A university robotics team needs a small autonomous underwater vehicle for a yearly pool competition. Without a pilot it must pass a gate, follow a pipe on the floor, home on a 22 to 40 kHz pinger, drop two markers one at a time, pick up a pipe frame and surface. It must hover, turn on the spot, sidle, and trim its own pitch.

The team builds the vehicle and works on it at the poolside. Sensors get moved between sessions, so moving one must need only hand tools. Water or a warning lamp inside must be visible without opening anything. Two people carry the vehicle, and a crane lifts it in by a sling. Its outside leads must stay clear of the propellers.

The budget is small: this is a cheap vehicle for its class. The makers are students in a university machine shop. They can't weld aluminium, and a tool or mould for a single vehicle isn't worth making.

| Need | Target or limit |
|---|---|
| Volume | 1 a year |
| Size, without sling | 1,800 x 700 x 900 mm |
| Mass in air | 45 kg at most |
| Water | fresh or salt, 5 m deep, IP68 |
| Speed ahead | 0.7 m/s |
| Running time | 1.5 h, with propulsion at a quarter of full power on average |
| Supply | 28 V batteries, for the team's chargers |
| Pipe frame to lift | 1/2 inch pipe, 21.3 mm outside; 2 kg in air |
| Aim at the pipe frame | up to 300 mm out, fore or aft |
| Power lost | rises by itself from 5 m |
| Emergency stop | one knob stops all propulsion, even with its cable cut |

The designer's answer:

## What the tasks ask of the vehicle

Five metres of water is 0.05 MPa, so pressure is mild and the seals matter more than wall strength. For drag I allow 0.2 m² of drag area for an open vehicle. At 0.7 m/s that gives 0.5 x 1,000 x 0.2 x 0.7² = 49 N. The pipe frame weighs 20 N once it leaves the water. The carrying case is two people on two diagonal handles: 39.8 kg, with the ballast for salt water, x 9.81 / 2 = 195 N each.

## An open frame round one dry hull

A smooth outer hull would cut drag, but every sensor move would mean new holes and seals. Side plates are the next choice. Two of HDPE, 1,500 x 400 x 12, weigh 6.8 kg each and block the flow of sideways thrusters.

I choose 25.4 mm aluminium T-slot profile. It needs no welding, and a sensor clip moves with one screw. The frame is 1,524 long and 305 wide, with rails at four levels. M6 screws on large washers run through one member into the tapped core of the next. The hook rails hang on corner brackets alone.

## The hull's diameter is set by lift

The hull is a clear acrylic tube, 184.15 outside with a 6.35 wall and 914 long. It displaces 24.4 litres. A 152 mm tube of that length displaces 16.6, and the vehicle would sink. Aluminium 3 mm thick would weigh about the same as the acrylic, but would hide leaks and lamps.

Acrylic flanges are cemented on, and each end closes on a face O-ring. The front window is 12.7 thick, plus a 3 mm pilot. Even without the pilot, as a plate resting on a 190 mm circle, it would see only 1.24 x 0.05 x 95² / 12.7² = 3.5 MPa.

The rear faceplate is aluminium, hollowed to a 5 mm floor between its ports to save weight. A plain 5 mm disc on the same circle would see 22 MPa. A relief valve lets out gas from a failed cell.

The hull lies on rubber pads in two HDPE saddles, under two aluminium straps. A key under the tube stops it rolling or sliding.

Two blocks of extruded polystyrene, 110 wide and 70 long, are tied on top of the tube, one ahead of the compass's box and one behind it. Together they lift 2 x 0.413 x (1 - 0.035) = 0.8 kg, which the vehicle needs to rise with a pipe frame on its hooks. They are no wider or taller than the box, so they add little drag, and the tube's sides stay clear to look through.

## Six thrusters, and roll left to gravity

Two heave thrusters, 1,368 apart, give depth and pitch. Two surge thrusters give speed and turning. Two sway thrusters let it sidle.

The surge pair sits outboard, 225 each side of the centre line, and turns the vehicle with 2 x 40 x 0.225 = 18 N m at best, as a nozzle gives less astern. Inside the frame, two 124 mm nozzles would have an arm of only 65 and give 5 N m.

The sway thrusters stand at unequal distances from the estimated centre of mass, 263 ahead and 409 behind. The aft one therefore runs at 64 % thrust, and together they give 36 N. Roll has no drive. The hull floats high and the frame hangs low, which by estimate puts the centre of buoyancy 80 above the centre of mass.

## Direct drive, sealed twice

| | Small | Surge |
|---|---|---|
| Thrust | 22 N | 40 N |
| Ideal power in the water, T^1.5 / (2 x √(ρA)) | 22^1.5 / (2 x √(1,000 x 0.00408)) = 26 W | 40^1.5 / (2 x √(1,000 x 0.0074)) = 46 W |
| Shaft power | 0.16 N m x 367 rad/s = 59 W | 0.36 N m x 314 rad/s = 113 W |
| Motor input | 19 V x 4.3 A = 82 W | 24 V x 6.3 A = 151 W |

These speeds, 3,500 and 3,000 rpm, suit the propellers directly. A gearbox would add length and grease for nothing. An Oldham coupling rated at 1 N m takes the 0.45 N m peak and lets motor and shaft stand 0.5 out of line.

Two 696 bearings in the head carry the thrust. Two greased lip seals rated for 5 bar run on a ground 316 journal. The propellers are printed, so a steel sleeve in each hub takes the pin and the nut's clamping force.

## Picking up a pipe without aiming

A powered gripper would have to cover 600 mm of aiming error. Instead, two rails carry fifteen acetal hooks each, at 58.4 pitch, a row of 818. The vehicle sinks onto the pipe, which folds two barbs up on 1.2 mm leaves; they spring back under it. Neighbouring barbs stand 5.4 apart, so a 21.3 mm pipe can't slip out between them.

For the markers, one servo swings a gate 45 degrees each way. Each swing uncovers one steel ball and still carries the other.

## Three batteries and a stop that fails safe

One battery feeds surge and sway, one heave, and one the electronics, so a motor start can't reset the computer. Surge and sway at full power take 466 W. A quarter of that for 1.5 h is 175 Wh. The pack has seven cells in series, which average about 3.6 V each, so it holds 7 x 3.6 V x 7.5 Ah = 189 Wh.

The kill switch lies in series with the motor relays' coils. Sea water across a cut lead could hold those coils in. The relay board therefore also measures a loop through the switch's second pole and accepts only a few ohms, where sea water gives some 250.

## Leads and plugs

Every outside cable plugs into the faceplate, so only one end carries connectors. The seventeen ports lie on a 36 mm grid, which leaves 16 of finger room between locking sleeves. Each port is keyed differently. Leads run along the rails, tied so that no free span can reach a propeller.

## Processes for one vehicle

Profile is sawn, drilled and tapped. Caps, flanges and shafts are turned. Hooks, strips and straps are laser-cut, and the straps are then bent and rolled. Nozzles, propellers and clips are printed solid in PETG, because hollow prints would slowly fill with water. Floats are cut from pool noodle, and the two blocks on the hull from extruded polystyrene.

## Building and opening it

The frame comes first, then saddles, handles and thrusters built on the bench. The hull is strapped down next. The electronics are wired on a phenolic tray fixed to the faceplate and slide in from the stern. The faceplate has a flat below, which passes 6 above the stern float. The dropper, sensors, compass box, hooks and floats go on last. Charging goes through a port, so the hull stays shut between dives.

## Against the brief

- **Size:** met, about 1,550 x 574 x 785 against 1,800 x 700 x 900.
- **Mass:** met by estimate, 36 kg for the pieces and up to 38.5 kg with wiring, or 39.8 with the ballast for salt water, against 45.
- **5 m and IP68:** to be tested in an hour's soak. Stresses in the hull are low, but several bought parts, among them the compass's case, the servo, the two outside cameras and the stop switch, have no stated depth, so each needs its maker's rating for 5 m, or a rated one in its place.
- **Speed:** to be tested. Static thrust is 80 N against 49 N of drag, but thrust falls with speed; what is left at 0.7 m/s must be worked out first.
- **Running time:** to be tested. The drive battery has only 8 % to spare, before losses in the motor bridges and the charge that the diode in its charge lead keeps from it. If these sum to more, it needs cells of over 2.5 Ah.
- **28 V supply:** open until the team confirms that its chargers stop at 29.4 V, as seven lithium-ion cells need.
- **Pipe frame:** to be tested. With the load midway between the rails, each must hold 10 N; I estimate 17 N. A load well to one side could pull out and fall from under the crane, so before the lift a swimmer must press the stop knob and then tie the frame to each hook rail with a webbing strap, 25 wide and a metre long, with a cam buckle. The two straps, not in the model yet, are kept with the sling and not on the vehicle, where a loose end could reach a propeller. In the water the pipe frame weighs only 0.6 x 9.81 = 6 N, which one rail holds.
- **Aim:** met. The last gaps between hooks lie 413 ahead of the frame's middle and 346 behind it, against 300.
- **Rising by itself:** to be tested. Without the polystyrene blocks, the reserve in fresh water is an estimated 0.35 to 0.6 kg, and foam and hull lose about 0.25 at 5 m. A flooded PVC pipe frame on the hooks, 2 x (1 - 1 / 1.4) = 0.6 kg in water, would then hold the vehicle down. The blocks' 0.8 kg by estimate leaves at worst 0.35 - 0.25 + 0.8 - 0.6 = 0.3 kg to rise with. An error of 1 % in the vehicle's 38.5 kg would use that up, so the foam must be cut to suit the finished vehicle in the water, and the rise tested with the pipe frame hooked on. Heave then has 44 - (0.6 + 0.8) x 9.81 = 30 N left to push the hooks onto the pipe, also to be tested.
- **Emergency stop:** designed in, to be tested with a cut cable.
- **Pinger, gate and pipe on the floor:** to be tested. Seven hydrophones for 10 to 60 kHz cover the pinger's 22 to 40, and three cameras look ahead and down.
- **Hovering, turning, sidling, pitch and markers:** each has its drive; to be tested in the pool.
- **Poolside work:** met, but for a warning lamp. A sensor moves with a hex key, a screwdriver and cutters for its cable's ties, and the clear tube shows water and lamps, though a warning lamp must still be added to the relay board.
- **Leads clear of the propellers:** designed in, to be checked on the vehicle once they are tied.
- **Volume:** met, as nothing needs a mould.
- **Carrying and sling:** to be tested. Two people take 195 N each. On the sling, two diagonal handles may take all, (39.8 + 2) x 9.81 / 2 = 205 N upward each on average, which is some 250 N along the slanting ropes. Their screws and the frame's joints must be worked out for that, then proof-loaded.
- **Cost:** not costed. The parts must be priced, the seventeen pairs of connectors first, and the team asked for its limit.

Some weak spots stay open:

- In salt water the vehicle floats up to 2.5 kg light, against 1.4 in fresh. That leaves heave 44 - 2.5 x 9.81 = 19 N, which may be too little to push the hooks onto a thick pipe. A kit of four stainless bars, 25 x 8 x 200, still to be modelled, therefore goes with the vehicle. Tied along the outer faces of the hook rails, two a side, they take off 4 x (0.316 - 0.041) = 1.1 kg. In weaker brine fewer go on, and the rise is tested again. In fresh water they must come off: with them even empty hooks leave at worst 0.35 - 0.25 + 0.8 - 1.1 = -0.2 kg, and the vehicle stays down.
- Hooks take a set if knocked hard, so on land the vehicle rests on trestles under its rails.
- The shaft journals aren't hardened and will wear. Their life must be tested; if it is short, they need hard chrome.
- The surge nozzles' screws squeeze 14 mm of plastic, which creeps, so they need retightening until metal sleeves through the foot take the clamping force.
- In salt water, stainless screws corrode the aluminium round them, so the vehicle needs a fresh-water rinse after each dive.

design.py (build123d, millimetres) builds the pieces and their assembly, and ends with product, the parts list, where each made piece names the folder of its shop programs. Its other words: bodies: what moves as one, the first standing still; joins: how the copies of a body hold; joints: a tree, each at 0 in the pose drawn; stops: copies that meet at the end of a range; followers: pushed along until they touch; cables: drawn only; order: each copy with the way it comes from, and how far; show: about six seconds of the product at work; yearly: how many are made in a year; spec: the ratings, loads, sizes and flows of such a product; drives: what moves each axis; tools: tool points with their payload; balances: it walks, flies, swims or balances. Part 1 of 4:

FILE: design.py
"""Open-frame student AUV: six thrusters, a clear hull, two hook rails and a marker dropper. The nose points to -x, port is -y."""

import math

from build123d import *


# ---- Frame: 10-series T-slot profile
BAR, SLOT, LIP, POCKET, CORE, CORE_HOLE, BAR_CORNER = 25.4, 6.5, 2.2, 14.6, 9, 5, 1.2
WEB = 1.6  # half the width of a diagonal web, measured along a face
END_EDGE, OPEN_RAILS = 0.4, ("Main rail", "Upper rail", "Hook rail")  # their ends lie open to a diver's hands, and are chamfered
BOLT_HOLE, END_THREAD = 6.4, 18
WASHER_D, WASHER_T = 18, 1.6  # ISO 7093: it bridges the slot and bears on the profile's solid corners
LENGTH, WIDTH = 60 * BAR, 12 * BAR
MID_X, SIDE_Y, INNER_Y, OUTER_Y = LENGTH / 2, (WIDTH - BAR) / 2, WIDTH / 2 - BAR, WIDTH / 2
HOOK_POST, LOWER_POST, UPPER_POST, SENSOR_POST, SWAY_POST, LEG, BOOM = 7 * BAR, 7 * BAR, 5 * BAR, 4 * BAR, 3.5 * BAR, 146, 5 * BAR
UPPER_RAIL, LOWER_RAIL, HOOK_RAIL, CROSS = 930, 38 * BAR, 40 * BAR, WIDTH - 2 * BAR
HOOK_DROP = 89  # hook tips to the underside of their rail
HOOK_Z = HOOK_DROP + BAR / 2  # centre lines of the four rail levels
LOWER_Z = HOOK_Z + HOOK_POST + BAR
MAIN_Z = LOWER_Z + LOWER_POST
UPPER_Z = MAIN_Z + UPPER_POST + BAR
CROSS_Z = LOWER_Z + 38
END_X = (BAR / 2, LENGTH - BAR / 2)
LOWER_POST_X = (MID_X - (LOWER_RAIL + BAR) / 2, MID_X + (LOWER_RAIL + BAR) / 2)
UPPER_POST_X = (MID_X - (UPPER_RAIL - BAR) / 2, MID_X + (UPPER_RAIL - BAR) / 2)
HOOK_POST_X, HOOK_RAIL_X, MID_POST_X, SONAR_POST_X = (556, 1114), 233, 730, 1007
CAMERA_POST_Y, BOOM_Y, SWAY_POST_Y = -85, BAR / 2, -BAR / 2
ANGLE, ANGLE_WALL, ANGLE_WIDE, ANGLE_HOLE_AT, M4_HOLE, M5_HOLE = 25, 4, 20, 15, 4.5, 5.5

# ---- Handles
HANDLE_X, HANDLE_SPAN, HANDLE_HIGH, HANDLE_BAR, HANDLE_ARCH, HANDLE_EDGE, HANDLE_FOOT = (390, LENGTH - 390), 116, 40, 15, 7, 3, 20
HANDLE_GRIP, HANDLE_CORNER, HANDLE_THREAD = 13, 6, 18

# ---- Hull: 7.25 inch cast acrylic tube
HULL_Z, HULL_X = UPPER_Z - BAR / 2, 311
TUBE_D, TUBE_WALL, TUBE_L = 184.15, 6.35, 36 * BAR
TUBE_BORE = TUBE_D - 2 * TUBE_WALL
FLANGE_D, FLANGE_T, SOCKET, CEMENT = 9 * BAR, 25.4, 14, 0.1  # the socket is bored to suit the tube as delivered
CAP_T, PILOT, PILOT_D, CAP_EDGE = 12.7, 3, TUBE_BORE - 0.4, 1
CAP_PCD, CAP_HOLES, CAP_HOLE, CAP_THREAD = 210, 12, 6.6, 15
PLATE_FLAT = 102  # the faceplate ends this far under its axis, and so passes over the float on the stern
HULL_RING, HULL_CORD, GROOVE_D, GROOVE_WIDE, GROOVE_DEEP = 183.74, 3.53, 185.5, 4.7, 2.7  # AS568-263, stretched 1% over its groove's inner wall and squeezed 23%
FRONT_X, REAR_X = HULL_X + SOCKET - FLANGE_T, HULL_X + TUBE_L - SOCKET + FLANGE_T  # the two seal faces
SADDLE_X, SADDLE_T, SADDLE_EAR, SADDLE_DEEP, SADDLE_KEEL, SADDLE_CORNER = (358, LENGTH - 358), 25, 62, 116, 56, 6
LINER_T, LINER_SQUEEZE, SEAT_PADS = 3, 0.2, (30, 60)  # the tube lies on two rubber pads in each saddle, between these angles from the keel, so that one 1 off in radius sits as well
SEAT_R = TUBE_D / 2 + LINER_T - LINER_SQUEEZE  # of the saddles' seats and the straps' bows
STRAP_WIDE, STRAP_T, STRAP_ARC, STRAP_BEND, STRAP_SCREW_Y, STRAP_END_Y = 20, 3, 150, 4, 111, 120
STRAP_LIFT = 6  # the feet stand clear of the saddle, and the screws draw the strap down; the tube's error takes 3 of it
DOWEL, DOWEL_Z, STRAP_HOLE_DEEP = (10, 12), -16, 32  # the screws pull on cross dowels
HULL_KEY, KEY_WEB, KEY_CORNER, KEY_PLAY = (50, 18, 10), 6, 3, 0.2  # cemented under the tube, it is halved into the front saddle: the hull neither rolls nor slides
KEEL_NOTCH, KEEL_NOTCH_CORNER = 11.5, 3.5  # its floor under the tube
# The faceplate's ports, tapped M12 x 1.5, lie on a hexagonal grid with 16 of finger room between the locking sleeves: column, row and contacts
PORT_GRID = 36
OUTLETS = {"main switch": (0, 4, 3), "port surge": (0, -2, 2), "stern heave": (0, -4, 2),
           "compass": (1, 3, 8), "mid sway": (1, 1, 2), "front camera": (1, -1, 8), "charge": (1, -3, 6), "kill": (2, 2, 4), "starboard surge": (2, 0, 2), "tether": (2, -2, 8),
           "high sonars": (-1, 3, 5), "dropper": (-1, 1, 8), "bow heave": (-1, -1, 2), "down camera": (-1, -3, 8), "aft sonars": (-2, 2, 5), "bow sonar": (-2, 0, 5), "aft sway": (-2, -2, 2)}
PORTS = {name: (column * PORT_GRID * math.sqrt(3) / 2, row * PORT_GRID / 2) for name, (column, row, _) in OUTLETS.items()}
# Each port has a coding of its own, so that no plug enters another's socket: the number of its contacts, and the angle from the main key to a second one
KEYINGS = {"": 45, " A": 70, " B": 95, " C": 120, " D": 145, " E": 170}
CONNECTORS = {2: ("Motor bulkhead", "Motor plug"), 3: ("Switch bulkhead", "Shorting plug"), 4: ("Kill bulkhead", "Kill plug"), 5: ("Sonar bulkhead", "Sonar plug"),
              6: ("Charge bulkhead", "Blanking plug"), 8: ("Bulkhead connector", "Cable plug")}
CODINGS = {port: (ways, keying) for ways in CONNECTORS for port, keying in zip([port for port in OUTLETS if OUTLETS[port][2] == ways], KEYINGS)}
CONTACT_PCD, CONTACT_D, CONTACT_L, CONTACT_WELL, KEYWAY = 6.4, 1.5, 4, (10, 7), (3, 2)  # the keys stop a wrong plug 3 before its pins reach the contacts
PORT_D, PORT_PITCH, PORT_STUD, BULKHEAD_HEX, BULKHEAD_NOSE, PLUG_L = 12, 1.5, 17, 8, 12, 46
DEPTH_D, DEPTH_PITCH = 13.157, 1.337  # G1/4
RELIEF_PORT = (0, PORT_GRID)  # lets out the gas of a failed cell
PLATE_POCKET_D, PLATE_POCKET_CORNER, PLATE_FLOOR, PORT_BOSS = 136, 6.5, 5, 20  # the faceplate is hollowed from inside, between its ports, for the reserve of buoyancy

# ---- Tray, batteries and boards; x is the vehicle's, z = 0 the hull's axis
TRAY_X, TRAY_END, TRAY_WIDE, TRAY_T, TRAY_CORNER = 318, 1190, 166, 6, 4
TRAY_SLOT, TRAY_SLOT_X = (16, 120), 843  # the leads of batteries and disk come up through it
TRAY_WINDOWS, TRAY_WINDOW_WIDE = ((375, 485), (542, 586), (620, 656), (871, 935), (974, 1018), (1052, 1096), (1130, 1174)), 80  # they lighten it, for the reserve of buoyancy
STRINGER, STRINGER_WALL, STRINGER_Y, STRINGER_END = (15, 30), 2, 67, REAR_X - PILOT - 2  # two angles carry the tray when it is drawn out
LUG, LUG_LIFT, LUG_SCREWS_Z, LUG_PINS_X, LUG_THREAD = (36, 10, 24), 3, (5, 19), (9, 29), 10.5  # they hold the stringers to the faceplate
BATTERY = (156, 104, 40)
RIB_R, RIB_EDGE = TUBE_BORE / 2 - 1.5, 3  # cast tube is up to 1 off in radius
RIB_T, RIB_SCREW_Y, RIB_THREAD, RIB_WAY, RIB_WAY_D, RIB_PITCH = 10, 75, 12, (62, -34), 18, BATTERY[0] + 10.6  # the ways pass a battery's XT60 plug
HOOP_X, HOOP_R, HOOP_FOOT_Y = 343, 76, 70  # it keeps the tray's nose from rising and wedging in the tube
RIB_WINDOW, RIB_WINDOW_Z = (84, 40, 8), -38
TRIM_X = 1025  # the third battery lies here, so that the vehicle floats level
RIB_X = [330 + k * RIB_PITCH for k in range(3)] + [TRIM_X - RIB_PITCH / 2, TRIM_X + RIB_PITCH / 2]
BATTERY_X = [RIB_X[k] + RIB_PITCH / 2 for k in (0, 1, 3)]
BATTERY_TIE, TIE_SLOT = 40, (8, 3)
DISK, DISK_X, DISK_HOLES, DISK_THREAD, DISK_SEAT = (100, 70, 9.5), 742, (76.6, 61.7), 4, (6, 1)  # 2.5 inch drive, SFF-8201: its screws go in 3
BOARD_T, BOARD_INSET, BOARD_HOLE, BOARD_CORNER, BOARD_SPAN, STANDOFF = 1.6, 5, 3.2, 3, 120, 10
STANDOFF_STUD = 5  # it ends inside the thinnest sheet, 5.6, clear of the batteries and the disk
XT60_PITCH, XT60_HOLE, XT30_PITCH, VH_PITCH = 7.2, 4.5, 5, 3.96
RIBBON_PEGS, PEG_HOLE = (-2.02, 7.515), 1.5  # the ten-way Picoflex header
RIBBONS = {"Bridge board": {"logic": 0}, "Relay board": {"sense": 90}, "Controller board": {"a": 0, "b": 0, "c": 90, "d": 90, "e": 90}, "Sonar board": {"out": 0}}  # their angles
BOARDS = {"Bridge board": (70, 130), "Relay board": (100, 130), "Regulator board": (70, 62), "Controller board": (70, 62), "Sonar board": (70, 130), "Computer": (165, 115)}
SEATS = {"heave bridge": ("Bridge board", 1152, 0), "sway bridge": ("Bridge board", 1074, 0), "surge bridge": ("Bridge board", 996, 0), "relays": ("Relay board", 903, 0),
         "regulator": ("Regulator board", 798, 34), "motor logic": ("Controller board", 798, -34), "sensor logic": ("Controller board", 720, 34), "sonar logic": ("Controller board", 720, -34),
         "aft sonar": ("Sonar board", 642, 0), "fore sonar": ("Sonar board", 564, 0), "computer": ("Computer", 438, 0)}
SOCKETS = {"Bridge board": {"power": (-20, 0), "motor a": (25, -38), "motor b": (25, 38), "logic": (-28, -14)},
           "Relay board": {"drive battery": (-33, 33), "dive battery": (-33, 0), "logic battery": (-33, -22), "surge": (35, 44), "sway": (35, 22), "heave": (35, 0), "logic": (35, -22),
                           "kill": (-12, -56), "sense": (6, -56), "main switch": (-26, -56)},
           "Regulator board": {"in": (28, 0), "computer": (-28, 14), "aft sonar": (-28, 0), "fore sonar": (-28, -14), "servo": (19, 25)},
           "Controller board": {"usb": (-26, 0), "a": (29, 10), "b": (29, -10), "c": (15, -25.5), "d": (8, 25.5), "e": (-5, -25.5)},
           "Sonar board": {"jack 1": (24, -42), "jack 2": (24, -16), "jack 3": (24, 16), "jack 4": (24, 42), "power": (-28, 42), "out": (-28, -42)},
           "Computer": {"power": (70, 42), "usb 1": (70, 24), "usb 2": (70, 8), "usb 3": (70, -8), "video 1": (70, -24), "video 2": (70, -40), "ethernet": (45, 42), "serial": (45, 0), "disk": (45, -42),
                        "video 3": (-60, -47)}}
WINDOW_CAMERA, CAMERA_X, CAMERA_LENS, CAMERA_FOOT, CAMERA_SCREW_Y = (16, 30, 30), 339, (14, 12), (16, 48, 1.5), 19.5  # it looks out over the bow

# ---- Thrusters: z runs along the shaft toward the propeller, 0 is the can's mouth
CAN_D, CAN_BORE, CAN_MOUTH, CAN_SHORT, CAN_LONG = 48, 41, 42, 124, 247
SPIGOT_D, SPIGOT_L, RING_Z, RING_ROOT, RING_WIDE, CAN_RING = 41.9, 18, 13, 38.8, 2.7, (38, 2)
MOUTH_RELIEF, MOUTH_LEAD, SPIGOT_LAND = (43.2, 8.5), 2, (43.1, 8)  # the O-ring passes the screw holes free, and is squeezed only beyond them
MOUTH_L, WEB_Z, MOTOR_Z, MOTOR_BOSS, MOTOR_PCD, MOTOR_SHAFT, MOTOR_SHAFT_L = 19, -27, -31, 13, 26, 4, 8
SMALL_MOTOR, SURGE_MOTOR = (40, 71), (40, 120)
RADIAL_Z, RADIAL_ANGLES, RADIAL_THREAD, M3_HOLE, M3_SINK = 5.5, (60, 180, 300), 8.6, 3.4, 7.2
HEAD_L, HEAD_NOSE, HEAD_BORE, BEARING, SEAL = 14, 24, 13, (6, 15, 5), (6, 19, 5)  # bearing 696
BEARING_Z, BEARING_SEAT, BORE_RING = (-10, -4), BEARING[1] - 0.014, (15.7, 13, 1)  # seat N7
SEAL_Z = (3.7, 3.7 + SEAL[2])  # two seals for 5 bar, one behind the other, with grease between their lips
SHAFT_D, SHAFT_STEP, SHAFT_NOSE, SHAFT_END, SHAFT_FLAT, PIN_Z, PIN = 6, 8, 5, 46, 0.5, 18, (2, 12)
STUB_Z, JOURNAL_END, CONE = BEARING_Z[0] - 1.5, 15, 3  # the ground journal ends short of the pin's hole, in a cone of 1 in 3 that leads the lips on and seats the drive sleeve
COUPLING_D, COUPLING_HUB, COUPLING_DISC, COUPLING_GAP, TENON = 12, 5.5, 5, 0.5, (3, 2.1)  # an Oldham coupling lets motor and head stand 0.5 off each other
SHAFT_BACK, SET_SCREW_R = STUB_Z - COUPLING_HUB, MOTOR_SHAFT / 2 - SHAFT_FLAT + 4
CLIP_GROOVE, CLIP_SLOT, CLIP_Z = 5.7, 0.8, BEARING_Z[1] + BEARING[2]  # DIN 471
HUB_D, HUB_Z, HUB_PLAY, BLADES = 24, (16, 34), 0.3, 3
# A steel sleeve is set in each hub with epoxy. The nut clamps it alone, between a washer and the shaft's cone; its slot takes the drive pin, and its flats turn the hub
DRIVE_D, DRIVE_FLATS, DRIVE_SHOULDER, DRIVE_BARREL, DRIVE_NECK, DRIVE_BORE, DRIVE_SLOT, DRIVE_SLOT_END = 14, 11, 21, 10, 7.5, 5.1, PIN[0] + 0.1, PIN_Z + PIN[0] / 2 + 0.3
SPINNER_Z, SPINNER_L, SPINNER_BORE, SPINNER_WELL, SPINNER_SEAT = HUB_Z[1] + HUB_PLAY, 12, DRIVE_NECK + 0.1, 13, 3
NUT_SEAT_Z, M5_WASHER = SPINNER_Z + SPINNER_SEAT, (10, 5.3, 1)  # ISO 7089
SMALL_PROP, SURGE_PROP = (76, 52), (100, 60)  # diameter and pitch: 22 N at 3500 rpm and 40 N at 3000
TAIL_T, GLAND_THREAD, GLAND_L, GLAND_DRILL = 5, 11, 22, 10.5
GLAND_SEAL, GLAND_LIFT = (16, 12, 1.5), 1.2  # a flat rubber ring under each gland, squeezed 20%
NOSE_D, NOSE_COLLAR, NOSE_L, NOSE_TIP, NOSE_BORE, NOSE_GLAND_Z, NOSE_FLAT = 62, 26, 68, 15, 20, 14, 29
SMALL_NOZZLE, SURGE_NOZZLE = (94, 79, 46), (124, 103, 60)  # outside, throat, length
COLLAR_D, COLLAR_BORE, STRUT = 55, 48.3, 4
SMALL_COLLAR, SURGE_COLLAR = (36, 18), (70, 32)  # length, and where the struts leave it
PAD_X, PAD_Z, PAD_WIDE, PAD_T, PAD_END, PAD_WALL = 52.6, -14, 40, 14, 4, 5
NUT_BAR, NUT_BAR_PLAY = (38, 16, 8), 0.4  # it lies behind the pad's wall, which the screws so squeeze against the profile
PYLON_T, FIN_T, FIN_END, FIN_HOLES_Z = 18, 14, (36, 50), (-55, 25)
HEAVE_X, HEAVE_Z = (BAR + PAD_X, LENGTH - BAR - PAD_X), MAIN_Z - 37
SURGE_X, SURGE_Y, SURGE_Z = 962, 225, MAIN_Z - (BAR + FIN_T) / 2
SWAY_X, SWAY_Z = 520, 402  # one sway thruster hangs ahead of the centre, under the starboard main rail; the other stands at the stern

# ---- Hooks
HOOKS, HOOK_X, HOOK_PITCH, HOOK_T, HOOK_STEM, HOOK_SPAN, HOOK_HEAD, HOOK_COLLAR, BLACK_HOOKS = 15, 320, 58.4, 3, 6, 53, (20, 8), 11, 2
HOOK_Y = (SLOT - HOOK_T) / 2 - 0.2  # the head lies between the end of its notch and the lip of the slot
ANVIL, BARB_Z, BARB_SLOPE = (12.5, 12.5), 12, 26  # corner of the arrowhead; the barb's root and rise
LEAF, LEAF_L, BARB_SLIT, SEAT_SLOPE = 1.2, 15, 0.4, 45  # for a target of 1/2 inch pipe, whose 21.3 strains a leaf by 3%; 1 inch pipe by 5%
STRIP_T, STRIP_WIDE, STRIP_END, NOTCH, NECK = 4, 25, 15, HOOK_STEM + 0.2, 4.2
STRIP_TIES_X = (369, 466, 622, 660, 778, 895, 1001)
STRIP_SCREWS = [(k + 0.5) * HOOK_PITCH for k in (0, *range(1, HOOKS - 1, 2))]  # one beside each hook, whose head the strip so holds against the floor of the slot
TIE_WIDE, TIE_T = 4.8, 1.3

# ---- Sensors, dropper, box and floats
HYDROPHONE, BOOT_L, FRONT_CAMERA, DOWN_CAMERA, KILL_SWITCH = (40, 48), 20, (40, 66), (25, 70), (25, 60)
CLIP_WALL, CLIP_WIDE, CLIP_STAND, CLIP_FOOT, CLIP_SEAT, CLIP_SCREW_Z, CLIP_SLIT = 3, 14, 8.5, (11, 24), 4, 17, 2
SERVO, SERVO_AXIS, SERVO_EAR, SERVO_HOLES, SERVO_UP, SERVO_DOWN, SPLINE, SPLINE_Z = (40.4, 20), 10.1, (54.5, 2.5), (49.5, 10), 7.5, 29.2, 5.9, (9.1, 12.9)
DROPPER_X, DROPPER_Y, DROPPER_T, TOWER_HIGH, DROPPER_SCREWS_X, DROPPER_BACK, DROPPER_HALF = 205, -29, 9, 24, (12, 34), 44, 28
MARKER_FALL, SPLINE_SEAT = 300, SPLINE - 0.09
MARKER_D, MARKER_BORE, MARKER_R, MARKER_ANGLE, GATE_R, GATE_ANGLE, GATE_T, GATE_HUB, GATE_Z = 20, 21, 38, 20, 46, 34, 6, 14, -9.9
BOX, BOX_CORNER, BOX_WALL, BOX_RIM, LID_HIGH, BOX_X, BOX_Z = (176, 104, 41), 16, 3, 6, 17, 760, HULL_Z + TUBE_D / 2 + 5
LID_PANEL, LID_RIBS, LID_END_RIBS = (148, 76, 1), 11, 6
BOX_GLAND_Z, COMPASS, BOX_PAD, BOX_PAD_X = 20, (58, 58, 22), (88, 20), 62
FLOAT_D, FLOAT_BORE, FLOAT_SLIT, FLOAT_L, CAP_FLOAT_CUT = 68, 28, 24, (165, 100, 86), 15
FLOAT_X, CAP_FLOAT_Y, FLOAT_TIES, FLOAT_TIE_BITE = (790, 1440), -22, ((40, 125), (15, 50)), 1
HULL_PAD, HULL_PAD_Y = (72, 25), -4
RIGID_FLOAT, RIGID_FLOAT_X, RIGID_FLOAT_CORNER, RIGID_FLOAT_TIE = (110, 140, 70), (545, 1021), 6, 20  # extruded polystyrene, 0.8 kg of net lift for the two; the height is from the hull's axis
CAP_FLOAT_BOLTS, CAP_FLOAT_RELIEF, KEY_HOLE = [FLOAT_L[2] / 2 - CAP_FLOAT_Y + s * BAR / 2 for s in (-1, 1)], (20, 5.5), 6  # room for two bolt heads and their key
COIL_X, COIL_BEND = 670, 40  # the spare length of the compass's lead
COIL_TURNS = ((84, 30, -2, 110), (56, 50, 0, 108), (66, 38, -14, 86), (44, 52, -4, 82), (54, 42, -9, 92))  # how far each reaches ahead of its tie and behind it, its lean and its height
PIGTAIL, TETHER_SLEEVE, THRUSTER_CABLE, SLING_TOP, ROPE = (14, 95), 9, 5.5, (820, 0, 1240), 7

UP, DOWN, AFT, FORE, STARBOARD, PORT = Vector(0, 0, 1), Vector(0, 0, -1), Vector(1, 0, 0), Vector(-1, 0, 0), Vector(0, 1, 0), Vector(0, -1, 0)
ON, UNDER = (Align.CENTER, Align.CENTER, Align.MIN), (Align.CENTER, Align.CENTER, Align.MAX)


def polar(radius, angle):
    return radius * math.cos(math.radians(angle)), radius * math.sin(math.radians(angle))


def figure(points, plane=Plane.XZ):
    """A closed sketch through points; a third number is the radius of the arc that arrives there, positive when it runs clockwise."""
    with BuildSketch(plane) as sketch:
        with BuildLine():
            for a, b in zip(points, points[1:] + points[:1]):
                RadiusArc(a[:2], b[:2], b[2]) if len(b) > 2 else Line(a[:2], b[:2])
        make_face()
    return sketch.sketch


def radial(angle, radius, z):
    """A plane on a round piece's side, looking outward."""
    return Plane((*polar(radius, angle), z), x_dir=UP, z_dir=(*polar(1, angle), 0))


# ---------------------------------------------------------------- frame

SLOT_HALF = [(SLOT / 2, BAR / 2), (SLOT / 2, BAR / 2 - LIP), (POCKET / 2, BAR / 2 - LIP), (POCKET / 2, POCKET / 2 + WEB), (CORE / 2 - WEB, CORE / 2)]
HANDLE_BOLTS_X = [x + s * HANDLE_SPAN / 2 for x in HANDLE_X for s in (-1, 1)]
# length, tapped ends, holes along the member's z, holes along its y
MEMBERS = {
    "Main rail": (LENGTH, (), [*LOWER_POST_X, *UPPER_POST_X, MID_POST_X, SWAY_X - BAR / 2, SWAY_X + BAR / 2], END_X),
    "Upper rail": (UPPER_RAIL, (), [x - MID_X + UPPER_RAIL / 2 for x in (*UPPER_POST_X, *SADDLE_X, *HANDLE_BOLTS_X)], ()),
    "Lower rail": (LOWER_RAIL, (0, 1), [x - MID_X + LOWER_RAIL / 2 for x in (*HOOK_POST_X, MID_POST_X, SONAR_POST_X)], ()),
    "Hook rail": (HOOK_RAIL, (), (), ()),
    "End cross": (CROSS, (0, 1), [(CROSS - BAR) / 2, (CROSS + BAR) / 2], ()),
    "Front cross": (CROSS, (0, 1), [CROSS / 2 + CAMERA_POST_Y], [CROSS / 2 + BOOM_Y]),
    "Rear cross": (CROSS, (0, 1), [CROSS / 2 + SWAY_POST_Y], ()),
    "Upper post": (UPPER_POST, (0, 1), (), ()),
    "Lower post": (LOWER_POST, (1,), [BAR / 2], [BAR / 2 + CROSS_Z - LOWER_Z]),
    "Hook post": (HOOK_POST, (1,), (), ()),
    "Mid post": (LOWER_POST - BAR, (0, 1), (), ()),
    "Sensor post": (SENSOR_POST, (1,), (), ()),
    "Thruster leg": (LEG, (1,), [LEG + HEAVE_Z + PAD_Z - MAIN_Z + BAR / 2], ()),
    "Sway post": (SWAY_POST, (0,), [SWAY_Z - CROSS_Z - BAR / 2 + s * BAR / 2 for s in (-1, 1)], ()),
    "Boom": (BOOM, (1,), (), ()),
}


def make_member(name):
    """A length of T-slot profile along x, drilled for the bolts that cross it and tapped for those that enter its ends."""
    length, tapped, z_holes, y_holes = MEMBERS[name]
    with BuildPart() as member:
        with BuildSketch(Plane.YZ):
            RectangleRounded(BAR, BAR, BAR_CORNER)
            with PolarLocations(0, 4):
                Polygon(*SLOT_HALF[::-1], *[(-u, v) for u, v in SLOT_HALF], align=None, mode=Mode.SUBTRACT)
            Circle(CORE_HOLE / 2, mode=Mode.SUBTRACT)
        extrude(amount=length)
        if name in OPEN_RAILS:
            for plane in (Plane.XY, Plane.XZ):
                with BuildSketch(plane) as side:
                    Rectangle(length, BAR, align=(Align.MIN, Align.CENTER))
                    chamfer(side.vertices(), END_EDGE)
                extrude(amount=BAR, both=True, mode=Mode.INTERSECT)
        for end in tapped:
            with Locations(Plane((end * length, 0, 0), z_dir=AFT if end else FORE)):
                Hole(6 / 2, END_THREAD)
        for way, holes in ((UP, z_holes), (STARBOARD, y_holes)):
            for x in holes:
                with Locations(Plane((x, 0, 0), z_dir=way)):
                    Hole(BOLT_HOLE / 2)
    return member.part


def make_corner_bracket():
    with BuildPart() as bracket:
        with BuildSketch():
            Polygon((0, 0), (ANGLE, 0), (ANGLE, ANGLE_WALL), (ANGLE_WALL, ANGLE_WALL), (ANGLE_WALL, ANGLE), (0, ANGLE), align=None)
        extrude(amount=ANGLE_WIDE / 2, both=True)
        with Locations(Plane((ANGLE_HOLE_AT, 0, 0), z_dir=PORT), Plane((0, ANGLE_HOLE_AT, 0), z_dir=FORE)):
            Hole(M5_HOLE / 2)
    return bracket.part


def handle_outline():
    out, inner, under = (HANDLE_SPAN + HANDLE_BAR) / 2, (HANDLE_SPAN - HANDLE_BAR) / 2, HANDLE_HIGH - HANDLE_GRIP
    with BuildSketch() as outline:
        with BuildLine():
            Polyline((-out, HANDLE_HIGH), (-out, 0), (-inner, 0), (-inner, under))
            SagittaArc((-inner, under), (inner, under), HANDLE_ARCH)
            Polyline((inner, under), (inner, 0), (out, 0), (out, HANDLE_HIGH))
            SagittaArc((-out, HANDLE_HIGH), (out, HANDLE_HIGH), HANDLE_ARCH)
        make_face()
        fillet([v for v in outline.vertices() if v.Y > 0], HANDLE_CORNER)
        fillet([v for v in outline.vertices() if v.Y < 1], HANDLE_EDGE + 0.5)
    return outline.sketch


def make_handle():
    with BuildPart() as handle:
        extrude(handle_outline(), amount=HANDLE_BAR / 2, both=True)
        fillet([e for f in handle.faces().filter_by(Axis.Z) for e in f.edges()], HANDLE_EDGE)
        with Locations(*[Plane((s * HANDLE_SPAN / 2, 0, 0), z_dir=PORT) for s in (-1, 1)]):
            Hole(6 / 2, HANDLE_THREAD)
            Hole(5 / 2, HANDLE_THREAD + 3)
    return handle.part


def saddle_outline():
    with BuildSketch() as outline:
        half = [(SADDLE_KEEL, -SADDLE_DEEP), (INNER_Y - BAR / 2, -SADDLE_EAR), (OUTER_Y, -SADDLE_EAR), (OUTER_Y, 0)]
        Polygon(*half, *[(-u, v) for u, v in half[::-1]], align=None)
        fillet([v for v in outline.vertices() if -SADDLE_DEEP - 1 < v.Y < -1 and abs(v.X) < INNER_Y], SADDLE_CORNER)
        Circle(SEAT_R, mode=Mode.SUBTRACT)
    return outline.sketch


def keel_notch():
    with BuildSketch() as notch:
        with Locations((0, -TUBE_D / 2 - KEEL_NOTCH)):
            RectangleRounded(HULL_KEY[2] + 2 * KEY_PLAY, 2 * KEEL_NOTCH, KEEL_NOTCH_CORNER, align=(Align.CENTER, Align.MIN))
    return notch.sketch


DOWEL_SPOTS, DOWEL_DEEP = [(s * STRAP_SCREW_Y, DOWEL_Z) for s in (-1, 1)], (SADDLE_T + DOWEL[1]) / 2


def make_saddle():
    with BuildPart() as saddle:
        extrude(saddle_outline(), amount=SADDLE_T / 2, both=True)
        extrude(keel_notch(), amount=SADDLE_T / 2, both=True, mode=Mode.SUBTRACT)
        with Locations(*[(x, y, SADDLE_T / 2) for x, y in DOWEL_SPOTS]):
            Hole(DOWEL[0] / 2, DOWEL_DEEP)
        for side in (-1, 1):
            with Locations(Plane((side * SIDE_Y, 0, 0), z_dir=STARBOARD)):
                Hole(CAP_HOLE / 2)
            with Locations(Plane((side * STRAP_SCREW_Y, 0, 0), z_dir=STARBOARD)):
                Hole(M5_HOLE / 2, STRAP_HOLE_DEEP)
    return saddle.part


def strap_legs():
    """Angle from the horizontal at which the strap leaves the tube, length of its straight leg, and y where its foot begins."""
    lean = (180 - STRAP_ARC) / 2
    c, s = polar(1, lean)
    centre = SEAT_R + STRAP_T + STRAP_BEND
    leg = (centre * s - STRAP_LIFT - STRAP_T - STRAP_BEND) / c
    return lean, leg, centre * c + leg * s


def make_hull_strap():
    lean, leg, foot = strap_legs()
    c, s = polar(1, lean)
    r, t, sole = SEAT_R, STRAP_T, STRAP_LIFT
    (a, b), (d, e) = polar(r, lean), polar(r + t, lean)
    half = [(a + leg * s, b - leg * c), (foot, sole, -STRAP_BEND - t), (STRAP_END_Y, sole), (STRAP_END_Y, sole + t), (foot, sole + t),
            (d + leg * s, e - leg * c, STRAP_BEND), (d, e), (0, r + t, -r - t), (0, r), (a, b, r)]
    with BuildPart() as strap:
        extrude(figure(half), amount=STRAP_WIDE / 2, both=True)
        with Locations((STRAP_SCREW_Y, 0, 0)):
            Hole(M5_HOLE / 2)
        mirror(about=Plane.YZ)
    return strap.part


def make_liner(inner, arc):
    """A length of rubber strip, bent about y to either side of +z and drawn at its free thickness."""
    start, end, outer = 90 - arc / 2, 90 + arc / 2, inner + LINER_T
    with BuildPart() as liner:
        extrude(figure([(*polar(inner, start), inner), polar(outer, start), (*polar(outer, end), -outer), polar(inner, end)]), amount=STRAP_WIDE / 2, both=True)
    return liner.part


def hull_key_outline():
    long, high, _ = HULL_KEY
    with BuildSketch() as outline:
        Rectangle(long, high, align=(Align.CENTER, Align.MAX))
        fillet(outline.vertices().group_by(Axis.Y)[0], KEY_CORNER)
        with Locations((0, -KEY_WEB)):
            RectangleRounded(SADDLE_T + 2 * KEY_PLAY, high, KEY_CORNER, align=(Align.CENTER, Align.MAX), mode=Mode.SUBTRACT)
    return outline.sketch


def make_hull_key():
    with BuildPart() as key:
        extrude(hull_key_outline(), amount=HULL_KEY[2] / 2, both=True)
    return key.part


# ---------------------------------------------------------------- hull

FLANGE_OUTSIDE = [(FLANGE_D / 2 - CAP_EDGE, 0), (FLANGE_D / 2, -CAP_EDGE), (FLANGE_D / 2, CAP_EDGE - FLANGE_T), (FLANGE_D / 2 - CAP_EDGE, -FLANGE_T)]
FLANGE_INSIDE = [(TUBE_D / 2 + CEMENT + 0.5, -FLANGE_T), (TUBE_D / 2 + CEMENT, 0.5 - FLANGE_T), (TUBE_D / 2 + CEMENT, SOCKET - FLANGE_T), (TUBE_BORE / 2, SOCKET - FLANGE_T), (TUBE_BORE / 2, -CAP_EDGE), (TUBE_BORE / 2 + CAP_EDGE, 0)]
CAP_PROFILE = [(0, -PILOT), (PILOT_D / 2 - CAP_EDGE, -PILOT), (PILOT_D / 2, CAP_EDGE - PILOT), (PILOT_D / 2, 0), (FLANGE_D / 2 - CAP_EDGE, 0), (FLANGE_D / 2, CAP_EDGE), (FLANGE_D / 2, CAP_T - CAP_EDGE), (FLANGE_D / 2 - CAP_EDGE, CAP_T), (0, CAP_T)]
CAP_BOLTS = [polar(CAP_PCD / 2, 90 + k * 360 / CAP_HOLES) for k in range(CAP_HOLES)]
THUMB_SPOTS, BOLT_SPOTS = CAP_BOLTS[::2], CAP_BOLTS[1::2]  # tapped for the window's nylon screws; drilled through for the faceplate's bolts and nuts
LUG_Y = STRINGER_Y + STRINGER_WALL + LUG[1] / 2
TRAY_LUGS = [(s * LUG_Y, LUG_LIFT + z) for s in (-1, 1) for z in LUG_SCREWS_Z]


def make_hull_tube():
    with BuildPart() as tube:
        Cylinder(TUBE_D / 2, TUBE_L, align=ON)
        Hole(TUBE_BORE / 2)
    return tube.part


def make_hull_flange():
    with BuildPart() as flange:
        revolve(figure(FLANGE_OUTSIDE + FLANGE_INSIDE), Axis.Z)
        with BuildSketch():
            Circle(GROOVE_D / 2 + GROOVE_WIDE)
            Circle(GROOVE_D / 2, mode=Mode.SUBTRACT)
        extrude(amount=-GROOVE_DEEP, mode=Mode.SUBTRACT)
        with Locations(*THUMB_SPOTS):
            Hole(6 / 2, CAP_THREAD)
            Hole(5 / 2, CAP_THREAD + 3)
        with Locations(*BOLT_SPOTS):
            Hole(CAP_HOLE / 2)
    return flange.part


def make_window():
    with BuildPart() as window:
        revolve(figure(CAP_PROFILE), Axis.Z)
        with Locations(*CAP_BOLTS):
            Hole(CAP_HOLE / 2)
    return window.part


def plate_pocket():
    with BuildSketch(Plane.XY.offset(-PILOT)) as pocket:
        Circle(PLATE_POCKET_D / 2)
        with Locations(*PORTS.values(), RELIEF_PORT, (0, 0)):
            Circle(PORT_BOSS / 2, mode=Mode.SUBTRACT)
        fillet(pocket.face().outer_wire().vertices(), PLATE_POCKET_CORNER)
    return pocket.sketch


def make_faceplate():
    with BuildPart() as plate:
        revolve(figure(CAP_PROFILE), Axis.Z)
        split(bisect_by=Plane.XZ.offset(PLATE_FLAT), keep=Keep.BOTTOM)
        extrude(plate_pocket(), amount=PILOT + CAP_T - PLATE_FLOOR, mode=Mode.SUBTRACT)
        with Locations(*BOLT_SPOTS):
            Hole(CAP_HOLE / 2)
        with Locations(*PORTS.values(), RELIEF_PORT):
            Hole(PORT_D / 2)
        Hole(DEPTH_D / 2)
        with Locations(*[Plane((u, v, -PILOT), z_dir=DOWN) for u, v in TRAY_LUGS]):
            Hole(5 / 2, LUG_THREAD)
            Hole(4.2 / 2, LUG_THREAD + 1.5)
    return plate.part


# ---------------------------------------------------------------- tray and boards

def board_holes(board):
    long, wide = BOARDS[board]
    return [(i * (long / 2 - BOARD_INSET), j * (wide / 2 - BOARD_INSET)) for i in (-1, 1) for j in ((-1, 0, 1) if wide > BOARD_SPAN else (-1, 1))]


STANDOFF_SPOTS = [(x + u, y + v) for board, x, y in SEATS.values() for u, v in board_holes(board)]
RIB_SPOTS = [(x, s * RIB_SCREW_Y) for x in RIB_X for s in (-1, 1)]
HOOP_SPOTS = [(HOOP_X, s * RIB_SCREW_Y) for s in (-1, 1)]
CAMERA_SPOTS = [(CAMERA_X, s * CAMERA_SCREW_Y) for s in (-1, 1)]
DISK_SPOTS = [(DISK_X + i * DISK_HOLES[0] / 2, j * DISK_HOLES[1] / 2) for i in (-1, 1) for j in (-1, 1)]
LUG_PINS = [(REAR_X - PILOT - x, LUG_LIFT + LUG[2] / 2) for x in LUG_PINS_X]
TIE_SPOTS = [(x + i * BATTERY_TIE, j * (BATTERY[1] + TIE_SLOT[1]) / 2) for x in BATTERY_X for i in (-1, 1) for j in (-1, 1)]


def tray_slot():
    with BuildSketch() as slot:
        with Locations((TRAY_SLOT_X, 0)):
            RectangleRounded(*TRAY_SLOT, TRAY_CORNER)
    return slot.sketch


def tray_windows():
    with BuildSketch() as windows:
        for start, end in TRAY_WINDOWS:
            with Locations(((start + end) / 2, 0)):
                RectangleRounded(end - start, TRAY_WINDOW_WIDE, 2 * TRAY_CORNER)
    return windows.sketch


def tray_outline():
    with BuildSketch() as outline:
        with Locations(((TRAY_X + TRAY_END) / 2, 0)):
            RectangleRounded(TRAY_END - TRAY_X, TRAY_WIDE, TRAY_CORNER)
    return outline.sketch


def make_tray():
    with BuildPart() as tray:
        extrude(tray_outline(), amount=-TRAY_T)
        extrude(tray_slot(), amount=-TRAY_T, mode=Mode.SUBTRACT)
        extrude(tray_windows(), amount=-TRAY_T, mode=Mode.SUBTRACT)
        with BuildSketch():
            with Locations(*TIE_SPOTS):
                SlotOverall(*TIE_SLOT)
        extrude(amount=-TRAY_T, mode=Mode.SUBTRACT)
        for spots, d in ((STANDOFF_SPOTS + CAMERA_SPOTS, 3), (RIB_SPOTS + HOOP_SPOTS, M4_HOLE), (DISK_SPOTS, M3_HOLE)):
            with Locations(*spots):
                Hole(d / 2)
        with Locations(*DISK_SPOTS):
            Hole(DISK_SEAT[0] / 2, DISK_SEAT[1])
    return tray.part


def stringer_holes(side):
    """Places (x, y) of the holes in a stringer's flange, and (x, z) of those in its web. The port one, side -1, is the same angle turned end for end."""
    return [(side * x, RIB_SCREW_Y - STRINGER_Y) for x in (*RIB_X, HOOP_X)], [(side * x, z) for x, z in LUG_PINS]


def make_stringer(side):
    (wide, high), wall, (flange, web) = STRINGER, STRINGER_WALL, stringer_holes(side)
    with BuildPart() as stringer:
        with BuildSketch(Plane.YZ.offset(side * TRAY_X)):
            Polygon((0, 0), (wide, 0), (wide, wall), (wall, wall), (wall, high), (0, high), align=None)
        extrude(amount=side * (STRINGER_END - TRAY_X))
        with Locations(*flange):
            Hole(M4_HOLE / 2)
        with Locations(*[Plane((x, 0, z), z_dir=PORT) for x, z in web]):
            Hole(M5_HOLE / 2)
    return stringer.part


def make_tray_lug():
    """Its end at x = 0 lies on the faceplate. Two screws run along it, and two come through the stringer's web into its side."""
    with BuildPart() as lug:
        Box(*LUG, align=(Align.MIN, Align.CENTER, Align.MIN))
        with Locations(*[Plane((0, 0, z), z_dir=FORE) for z in LUG_SCREWS_Z]):
            Hole(M5_HOLE / 2)
        with Locations(*[Plane((x, 0, LUG[2] / 2), z_dir=PORT) for x in LUG_PINS_X]):
            Hole(5 / 2)
    return lug.part


def rib_window():
    with BuildSketch() as window:
        with Locations((0, RIB_WINDOW_Z)):
            RectangleRounded(*RIB_WINDOW)
    return window.sketch


def rib_outline():
    window = rib_window()
    with BuildSketch() as outline:
        Circle(RIB_R)
        with Locations((0, -TRAY_T)):
            Rectangle(2 * RIB_R, 2 * RIB_R, align=(Align.CENTER, Align.MIN), mode=Mode.SUBTRACT)
        with Locations(RIB_WAY, (-RIB_WAY[0], RIB_WAY[1])):
            Circle(RIB_WAY_D / 2, mode=Mode.SUBTRACT)
        add(window, mode=Mode.SUBTRACT)
    return outline.sketch


def rib_rim():
    """A disc of the ribs' size, with a lead-in on both faces."""
    half = RIB_T / 2
    return figure([(0, -half), (RIB_R - RIB_EDGE, -half), (RIB_R, RIB_EDGE - half), (RIB_R, half - RIB_EDGE), (RIB_R - RIB_EDGE, half), (0, half)])


def make_tray_rib():
    with BuildPart() as rib:
        extrude(rib_outline(), amount=RIB_T / 2, both=True)
        revolve(rib_rim(), Axis.Z, mode=Mode.INTERSECT)
        with Locations(*[Plane((s * RIB_SCREW_Y, -TRAY_T, 0), z_dir=STARBOARD) for s in (-1, 1)]):
            Hole(4 / 2, RIB_THREAD)
            Hole(3.3 / 2, RIB_THREAD + 2)
    return rib.part


def hoop_outline():
    foot, knee = math.sqrt(RIB_R ** 2 - STRINGER_WALL ** 2), math.sqrt(HOOP_R ** 2 - HOOP_FOOT_Y ** 2)
    return figure([(HOOP_FOOT_Y, STRINGER_WALL), (foot, STRINGER_WALL), (-foot, STRINGER_WALL, -RIB_R), (-HOOP_FOOT_Y, STRINGER_WALL), (-HOOP_FOOT_Y, knee), (HOOP_FOOT_Y, knee, HOOP_R)], Plane.XY)


def make_tray_hoop():
    with BuildPart() as hoop:
        extrude(hoop_outline(), amount=RIB_T / 2, both=True)
        revolve(rib_rim(), Axis.Z, mode=Mode.INTERSECT)
        with Locations(*[Plane((s * RIB_SCREW_Y, STRINGER_WALL, 0), z_dir=PORT) for s in (-1, 1)]):
            Hole(4 / 2, RIB_THREAD)
            Hole(3.3 / 2, RIB_THREAD + 2)
    return hoop.part


def make_board(name):
    with BuildPart() as board:
        with BuildSketch():
            RectangleRounded(*BOARDS[name], BOARD_CORNER)
            with Locations(*board_holes(name)):
                Circle(BOARD_HOLE / 2, mode=Mode.SUBTRACT)
            for x, y in [spot for socket, spot in SOCKETS[name].items() if "battery" in socket]:
                with Locations((x, y - XT60_PITCH / 2), (x, y + XT60_PITCH / 2)):
                    Circle(XT60_HOLE / 2, mode=Mode.SUBTRACT)
            for socket, angle in RIBBONS.get(name, {}).items():
                with Locations(*[Location(SOCKETS[name][socket], angle) * Pos(RIBBON_PEGS[0], s * RIBBON_PEGS[1]) for s in (-1, 1)]):
                    Circle(PEG_HOLE / 2, mode=Mode.SUBTRACT)
        extrude(amount=BOARD_T)
    return board.part


def make_computer():
    with BuildPart() as computer:
        add(make_board("Computer"))
        with Locations((-40, 0, BOARD_T)):  # the processor's finned sink
            Box(70, 76, 6, align=ON)
            with GridLocations(1, 8, 1, 10):
                Box(70, 2, 32, align=ON)
        with Locations((12, 0, BOARD_T)):  # memory module
            Box(6, 70, 22, align=ON)
        with Locations(*[(x, y, BOARD_T) for x, y in SOCKETS["Computer"].values()]):
            Box(12, 12, 9, align=ON)
            Box(8, 8, 9, align=ON, mode=Mode.SUBTRACT)
    return computer.part


def make_window_camera():
    """Miniature camera on its foot; it looks toward -x."""
    with BuildPart() as camera:
        Box(*WINDOW_CAMERA, align=ON)
        Box(*CAMERA_FOOT, align=ON)
        with Locations(Plane((-WINDOW_CAMERA[0] / 2, 0, WINDOW_CAMERA[2] / 2), z_dir=FORE)):
            Cylinder(CAMERA_LENS[0] / 2, CAMERA_LENS[1], align=ON)
        with GridLocations(1, 2 * CAMERA_SCREW_Y, 1, 2):
            Hole(M3_HOLE / 2)
    return camera.part


def make_disk():
    with BuildPart() as disk:
        Box(*DISK, align=UNDER)
        with GridLocations(*DISK_HOLES, 2, 2):
            Hole(3 / 2, DISK_THREAD)
    return disk.part


def make_battery():
    with BuildPart() as battery:
        Box(*BATTERY, align=UNDER)
        fillet(battery.edges().filter_by(Axis.X), 6)
    return battery.part


# ---------------------------------------------------------------- thrusters

def spigot(way):
    """Outline of the plug that closes a can, from its tip to its shoulder at z = 0; it reaches toward way * z."""
    r, near, far, land = SPIGOT_D / 2, RING_Z - RING_WIDE / 2, RING_Z + RING_WIDE / 2, SPIGOT_LAND[0] / 2
    return [(a, way * b) for a, b in [(r - 0.6, SPIGOT_L), (r, SPIGOT_L - 1), (r, far), (RING_ROOT / 2, far), (RING_ROOT / 2, near), (r, near), (r, SPIGOT_LAND[1] + 1), (land, SPIGOT_LAND[1]), (land, 0)]]


def can_mouth(z, way):
    """The bore at a can's end: relieved over the screw holes, then a lead-in and the seat of the O-ring."""
    r, deep = MOUTH_RELIEF[0] / 2, MOUTH_RELIEF[1]
    return [(a, z + way * b) for a, b in [(r + 0.4, 0), (r, 0.8), (r, deep), (CAN_MOUTH / 2, deep + MOUTH_LEAD), (CAN_MOUTH / 2, MOUTH_L), (CAN_BORE / 2, MOUTH_L)]]


HEAD_OUTSIDE = spigot(-1) + [(CAN_D / 2, 0), (CAN_D / 2, 2), (HEAD_NOSE / 2, HEAD_L, -24)]
HEAD_INSIDE = [(SEAL[1] / 2 + 0.3, HEAD_L), (SEAL[1] / 2, HEAD_L - 0.8), (SEAL[1] / 2, SEAL_Z[0]), (BEARING[1] / 2 + 0.2, SEAL_Z[0]), (BEARING_SEAT / 2, SEAL_Z[0] - 0.5), (BEARING_SEAT / 2, BEARING_Z[0]),
               (HEAD_BORE / 2, BEARING_Z[0]), (HEAD_BORE / 2, -SPIGOT_L)]
TAIL_OUTSIDE = spigot(1) + [(CAN_D / 2, 0), (CAN_D / 2, -1), (CAN_D / 2 - TAIL_T + 1, -TAIL_T, TAIL_T - 1)]
NOSE_SHOULDER = polar(NOSE_TIP, -42)
NOSE_OUTSIDE = spigot(1) + [(NOSE_D / 2 - 2, 0), (NOSE_D / 2, -2), (NOSE_D / 2, -NOSE_COLLAR), (NOSE_SHOULDER[0], NOSE_TIP - NOSE_L + NOSE_SHOULDER[1], 48), (0, -NOSE_L, NOSE_TIP)]
NOSE_DEEP = NOSE_GLAND_Z + 8
SHAFT_PROFILE = [(MOTOR_SHAFT / 2 - 0.3, SHAFT_BACK), (MOTOR_SHAFT / 2, SHAFT_BACK + 0.3), (MOTOR_SHAFT / 2, STUB_Z), (SHAFT_STEP / 2, STUB_Z), (SHAFT_STEP / 2, BEARING_Z[0]),
                 (SHAFT_D / 2, BEARING_Z[0]), (SHAFT_D / 2, JOURNAL_END), (SHAFT_NOSE / 2, JOURNAL_END + CONE * (SHAFT_D - SHAFT_NOSE) / 2), (SHAFT_NOSE / 2, SHAFT_END - 0.5), (SHAFT_NOSE / 2 - 0.5, SHAFT_END)]
RELIEF, RELIEF_Z, FLAT_END = (3.8, 2), HUB_Z[1] - 2, STUB_Z - 0.5
DRIVE_OUTSIDE = [(DRIVE_NECK / 2, NUT_SEAT_Z), (DRIVE_NECK / 2, SPINNER_Z), (DRIVE_BARREL / 2, SPINNER_Z), (DRIVE_BARREL / 2, DRIVE_SHOULDER), (DRIVE_D / 2, DRIVE_SHOULDER), (DRIVE_D / 2, JOURNAL_END)]
DRIVE_SEAT = [(SHAFT_D / 2, JOURNAL_END), (DRIVE_BORE / 2, JOURNAL_END + CONE * (SHAFT_D - DRIVE_BORE) / 2)]
SPINNER_PROFILE = [(HUB_D / 2 - 0.5, 0), (HUB_D / 2, 0.5), (HUB_D / 2, SPINNER_L - 7), (SPINNER_WELL / 2 + 1.5, SPINNER_L, -9), (0, SPINNER_L)]


def make_can(length):
    """Motor can: the web near its mouth carries the motor."""
    inside = can_mouth(0, -1) + [(CAN_BORE / 2, WEB_Z), (MOTOR_BOSS / 2 + 0.05, WEB_Z), (MOTOR_BOSS / 2 + 0.05, MOTOR_Z), (CAN_BORE / 2, MOTOR_Z)] + can_mouth(-length, 1)[::-1]
    with BuildPart() as can:
        revolve(figure(inside + [(CAN_D / 2, -length), (CAN_D / 2, 0)]), Axis.Z)
        with Locations((0, MOTOR_PCD / 2, 0), (0, -MOTOR_PCD / 2, 0)):
            Hole(M3_HOLE / 2)
        with Locations(*[radial(a, CAN_D / 2, -RADIAL_Z) for a in RADIAL_ANGLES]):
            Hole(M3_HOLE / 2, 5)
        with Locations(*[radial(a, CAN_D / 2, RADIAL_Z - length) for a in RADIAL_ANGLES]):
            CounterSinkHole(M3_HOLE / 2, M3_SINK / 2, 5, 90)
    return can.part

def make_thruster_head():
    with BuildPart() as head:
        revolve(figure(HEAD_OUTSIDE + HEAD_INSIDE), Axis.Z)
        with Locations((0, 0, BEARING_Z[1] - BORE_RING[2])):
            Cylinder(BORE_RING[0] / 2, BORE_RING[2] + 0.1, align=ON, mode=Mode.SUBTRACT)
        with Locations(*[radial(a, SPIGOT_LAND[0] / 2, -RADIAL_Z) for a in RADIAL_ANGLES]):
            Hole(3 / 2, RADIAL_THREAD)
            Hole(2.5 / 2, RADIAL_THREAD + 1.5)
    return head.part


def make_tail_cap():
    with BuildPart() as cap:
        revolve(figure(TAIL_OUTSIDE + [(GLAND_DRILL / 2, -TAIL_T), (GLAND_DRILL / 2, SPIGOT_L)]), Axis.Z)
        with Locations(Plane((0, 0, -TAIL_T), z_dir=DOWN)):
            Hole(PORT_D / 2, GLAND_THREAD)
        with Locations(*[radial(a, SPIGOT_LAND[0] / 2, RADIAL_Z) for a in RADIAL_ANGLES]):
            Hole(3 / 2, RADIAL_THREAD)
            Hole(2.5 / 2, RADIAL_THREAD + 1.5)
    return cap.part


def make_nose_cone():
    with BuildPart() as nose:
        revolve(figure(NOSE_OUTSIDE + [(0, -NOSE_DEEP), (NOSE_BORE / 2, -NOSE_DEEP), (NOSE_BORE / 2, SPIGOT_L)]), Axis.Z)
        with Locations(radial(0, NOSE_FLAT, -NOSE_GLAND_Z)):
            Cylinder(10, 5, align=ON, mode=Mode.SUBTRACT)  # spot face for the gland
            Hole(PORT_D / 2, GLAND_THREAD)
            Hole(GLAND_DRILL / 2, NOSE_FLAT - 6)
        with Locations(*[radial(a, SPIGOT_LAND[0] / 2, RADIAL_Z) for a in RADIAL_ANGLES]):
            Hole(3 / 2, RADIAL_THREAD)
            Hole(2.5 / 2, RADIAL_THREAD + 1)
    return nose.part


def make_propeller_shaft():
    with BuildPart() as shaft:
        revolve(figure([(0, SHAFT_BACK), *SHAFT_PROFILE, (0, SHAFT_END)]), Axis.Z)
        for d, z, wide in ((CLIP_GROOVE, CLIP_Z, CLIP_SLOT), (RELIEF[0], RELIEF_Z, RELIEF[1])):
            revolve(figure([(d / 2, z), (SHAFT_D, z), (SHAFT_D, z + wide), (d / 2, z + wide)]), Axis.Z, mode=Mode.SUBTRACT)
        with Locations((MOTOR_SHAFT / 2 - SHAFT_FLAT, 0, FLAT_END)):
            Box(2, MOTOR_SHAFT, COUPLING_HUB, align=(Align.MIN, Align.CENTER, Align.MAX), mode=Mode.SUBTRACT)  # flat for the set screw
        with Locations(radial(0, 0, PIN_Z)):
            Hole(PIN[0] / 2)
    return shaft.part


def make_drive_sleeve():
    with BuildPart() as sleeve:
        revolve(figure([*DRIVE_OUTSIDE, *DRIVE_SEAT, (DRIVE_BORE / 2, NUT_SEAT_Z)]), Axis.Z)
        Box(DRIVE_D + 1, DRIVE_FLATS, NUT_SEAT_Z, align=ON, mode=Mode.INTERSECT)
        Box(DRIVE_D + 1, DRIVE_SLOT, DRIVE_SLOT_END, align=ON, mode=Mode.SUBTRACT)
    return sleeve.part


def make_spinner():
    with BuildPart() as spinner:
        revolve(figure([(0, 0), *SPINNER_PROFILE]), Axis.Z)
        with Locations((0, 0, SPINNER_L)):
            CounterBoreHole(SPINNER_BORE / 2, SPINNER_WELL / 2, SPINNER_L - SPINNER_SEAT)  # the lock nut lies in the well
    return spinner.part


def make_propeller(diameter, pitch, hand=1):
    """Blades of constant pitch and oval section, to pull both ways, lofted from root to tip and trimmed to run in the nozzle. A pocket with two flats takes the drive sleeve's flange."""
    tip, middle = diameter / 2, sum(HUB_Z) / 2
    with BuildPart() as blade:
        for radius, chord, thick in ((HUB_D / 2 - 5, 14, 4.8), (0.5 * tip, 0.48 * tip, 3.6), (0.78 * tip, 0.54 * tip, 2.8), (tip + 1, 0.38 * tip, 2.2)):
            with BuildSketch(Plane((radius, 0, middle), x_dir=STARBOARD, z_dir=AFT)):
                Ellipse(chord / 2, thick / 2, rotation=math.degrees(math.atan(pitch / (2 * math.pi * radius))))
        loft()
        Cylinder(tip, 2 * HUB_Z[1], align=ON, mode=Mode.INTERSECT)
    with BuildPart() as propeller:
        with Locations((0, 0, HUB_Z[0])):
            Cylinder(HUB_D / 2, HUB_Z[1] - HUB_Z[0], align=ON)
        with PolarLocations(0, BLADES):
            add(blade.part if hand > 0 else blade.part.mirror(Plane.XZ))
        Hole((DRIVE_BARREL + HUB_PLAY) / 2)
        with BuildSketch():
            Circle((DRIVE_D + HUB_PLAY) / 2)
            Rectangle(HUB_D, DRIVE_FLATS + HUB_PLAY, mode=Mode.INTERSECT)
        extrude(amount=DRIVE_SHOULDER, mode=Mode.SUBTRACT)
    return propeller.part


def nozzle_body(size, collar, root):
    """Kort nozzle on three struts from a collar that slides over the can."""
    outside, throat, length = size[0] / 2, size[1] / 2, size[2]
    with BuildPart() as nozzle:
        revolve(figure([(outside - 3, 0), (outside, 3, -3), (outside - 1, length), (throat + 1.5, length), (throat, length - 10), (throat, 13), (outside - 4.5, 0, -26)]), Axis.Z)
        revolve(figure([(COLLAR_BORE / 2, -collar), (COLLAR_D / 2 - 1.5, -collar), (COLLAR_D / 2, 3 - collar), (COLLAR_D / 2, -1), (COLLAR_BORE / 2, -1)]), Axis.Z)
        strut = [(COLLAR_BORE / 2 + 1, -root), (COLLAR_D / 2, -root), (outside - 2, 1), (outside - 2, 9), (throat - 2, 9), (COLLAR_BORE / 2 + 1, -2)]
        for angle in RADIAL_ANGLES:
            extrude(figure(strut, Plane.XZ.rotated((0, 0, angle + 60))), amount=STRUT / 2, both=True)
            with Locations(radial(angle, COLLAR_D / 2 - 0.4, -RADIAL_Z)):
                Cylinder(3.6, 2, align=ON, mode=Mode.SUBTRACT)
                Hole(M3_HOLE / 2, 5)
    return nozzle.part


def make_small_nozzle():
    collar, inner = SMALL_COLLAR[0], COLLAR_BORE / 2 + 1
    with BuildPart() as nozzle:
        add(nozzle_body(SMALL_NOZZLE, *SMALL_COLLAR))
        with BuildSketch(Plane.XY.offset(-collar)):  # mounting pad
            with Locations((PAD_X - PAD_T / 2, 0)):
                RectangleRounded(PAD_T, PAD_WIDE, 3)
        extrude(amount=collar + PAD_END)
        extrude(figure([(inner, -collar), (PAD_X - PAD_T + 1, -collar), (PAD_X - PAD_T + 1, -3), (inner, -3)]), amount=PYLON_T / 2, both=True)  # pylon
        with Locations((PAD_X - PAD_WALL, 0, PAD_Z)):  # the nut bar slides in from the side
            Box(PAD_T - PAD_WALL, PAD_WIDE, NUT_BAR[1] + NUT_BAR_PLAY, align=(Align.MAX, Align.CENTER, Align.CENTER), mode=Mode.SUBTRACT)
        with Locations(*[Plane((PAD_X, s * BAR / 2, PAD_Z), z_dir=AFT) for s in (-1, 1)]):
            Hole(M5_HOLE / 2, PAD_WALL)
    return nozzle.part


def make_nut_bar():
    with BuildPart() as bar:
        Box(*NUT_BAR, align=UNDER)
        with GridLocations(BAR, 1, 2, 1):
            Hole(5 / 2)
    return bar.part


def make_surge_nozzle():
    reach, collar, inner, ring = SURGE_Y - SIDE_Y, SURGE_COLLAR[0], COLLAR_BORE / 2 + 1, SURGE_NOZZLE[0] / 2 - 4
    with BuildPart() as nozzle:
        add(nozzle_body(SURGE_NOZZLE, *SURGE_COLLAR))
        extrude(figure([(inner, -collar), (ring, -collar), (ring, 2), (inner, -4)]), amount=PYLON_T / 2, both=True)  # pylon
        extrude(figure([(ring, -collar), (reach + BAR / 2, -collar), (reach + BAR / 2, FIN_END[0]), (ring, FIN_END[1])]), amount=FIN_T / 2, both=True)  # foot under the rail
        with Locations(*[Plane((reach, 0, z), z_dir=STARBOARD) for z in FIN_HOLES_Z]):
            Hole(M5_HOLE / 2)
    return nozzle.part


# ---------------------------------------------------------------- hooks, clips, dropper and floats

def along_barb(far, under):
    """A point of the barb toward +x: so far along its upper edge from the stem, and so far under that edge."""
    c, s = polar(1, BARB_SLOPE)
    return HOOK_STEM / 2 + far * c + under * s, BARB_Z + far * s - under * c


def barb_seat(x, z):
    """Where a seat that rises inward from (x, z) meets the slit under the leaf."""
    (u, v), (c, s) = along_barb(0, LEAF + BARB_SLIT), polar(1, BARB_SLOPE)
    a, b = polar(((v - z) * c - (u - x) * s) / math.sin(math.radians(SEAT_SLOPE + BARB_SLOPE)), 180 - SEAT_SLOPE)
    return x + a, z + b
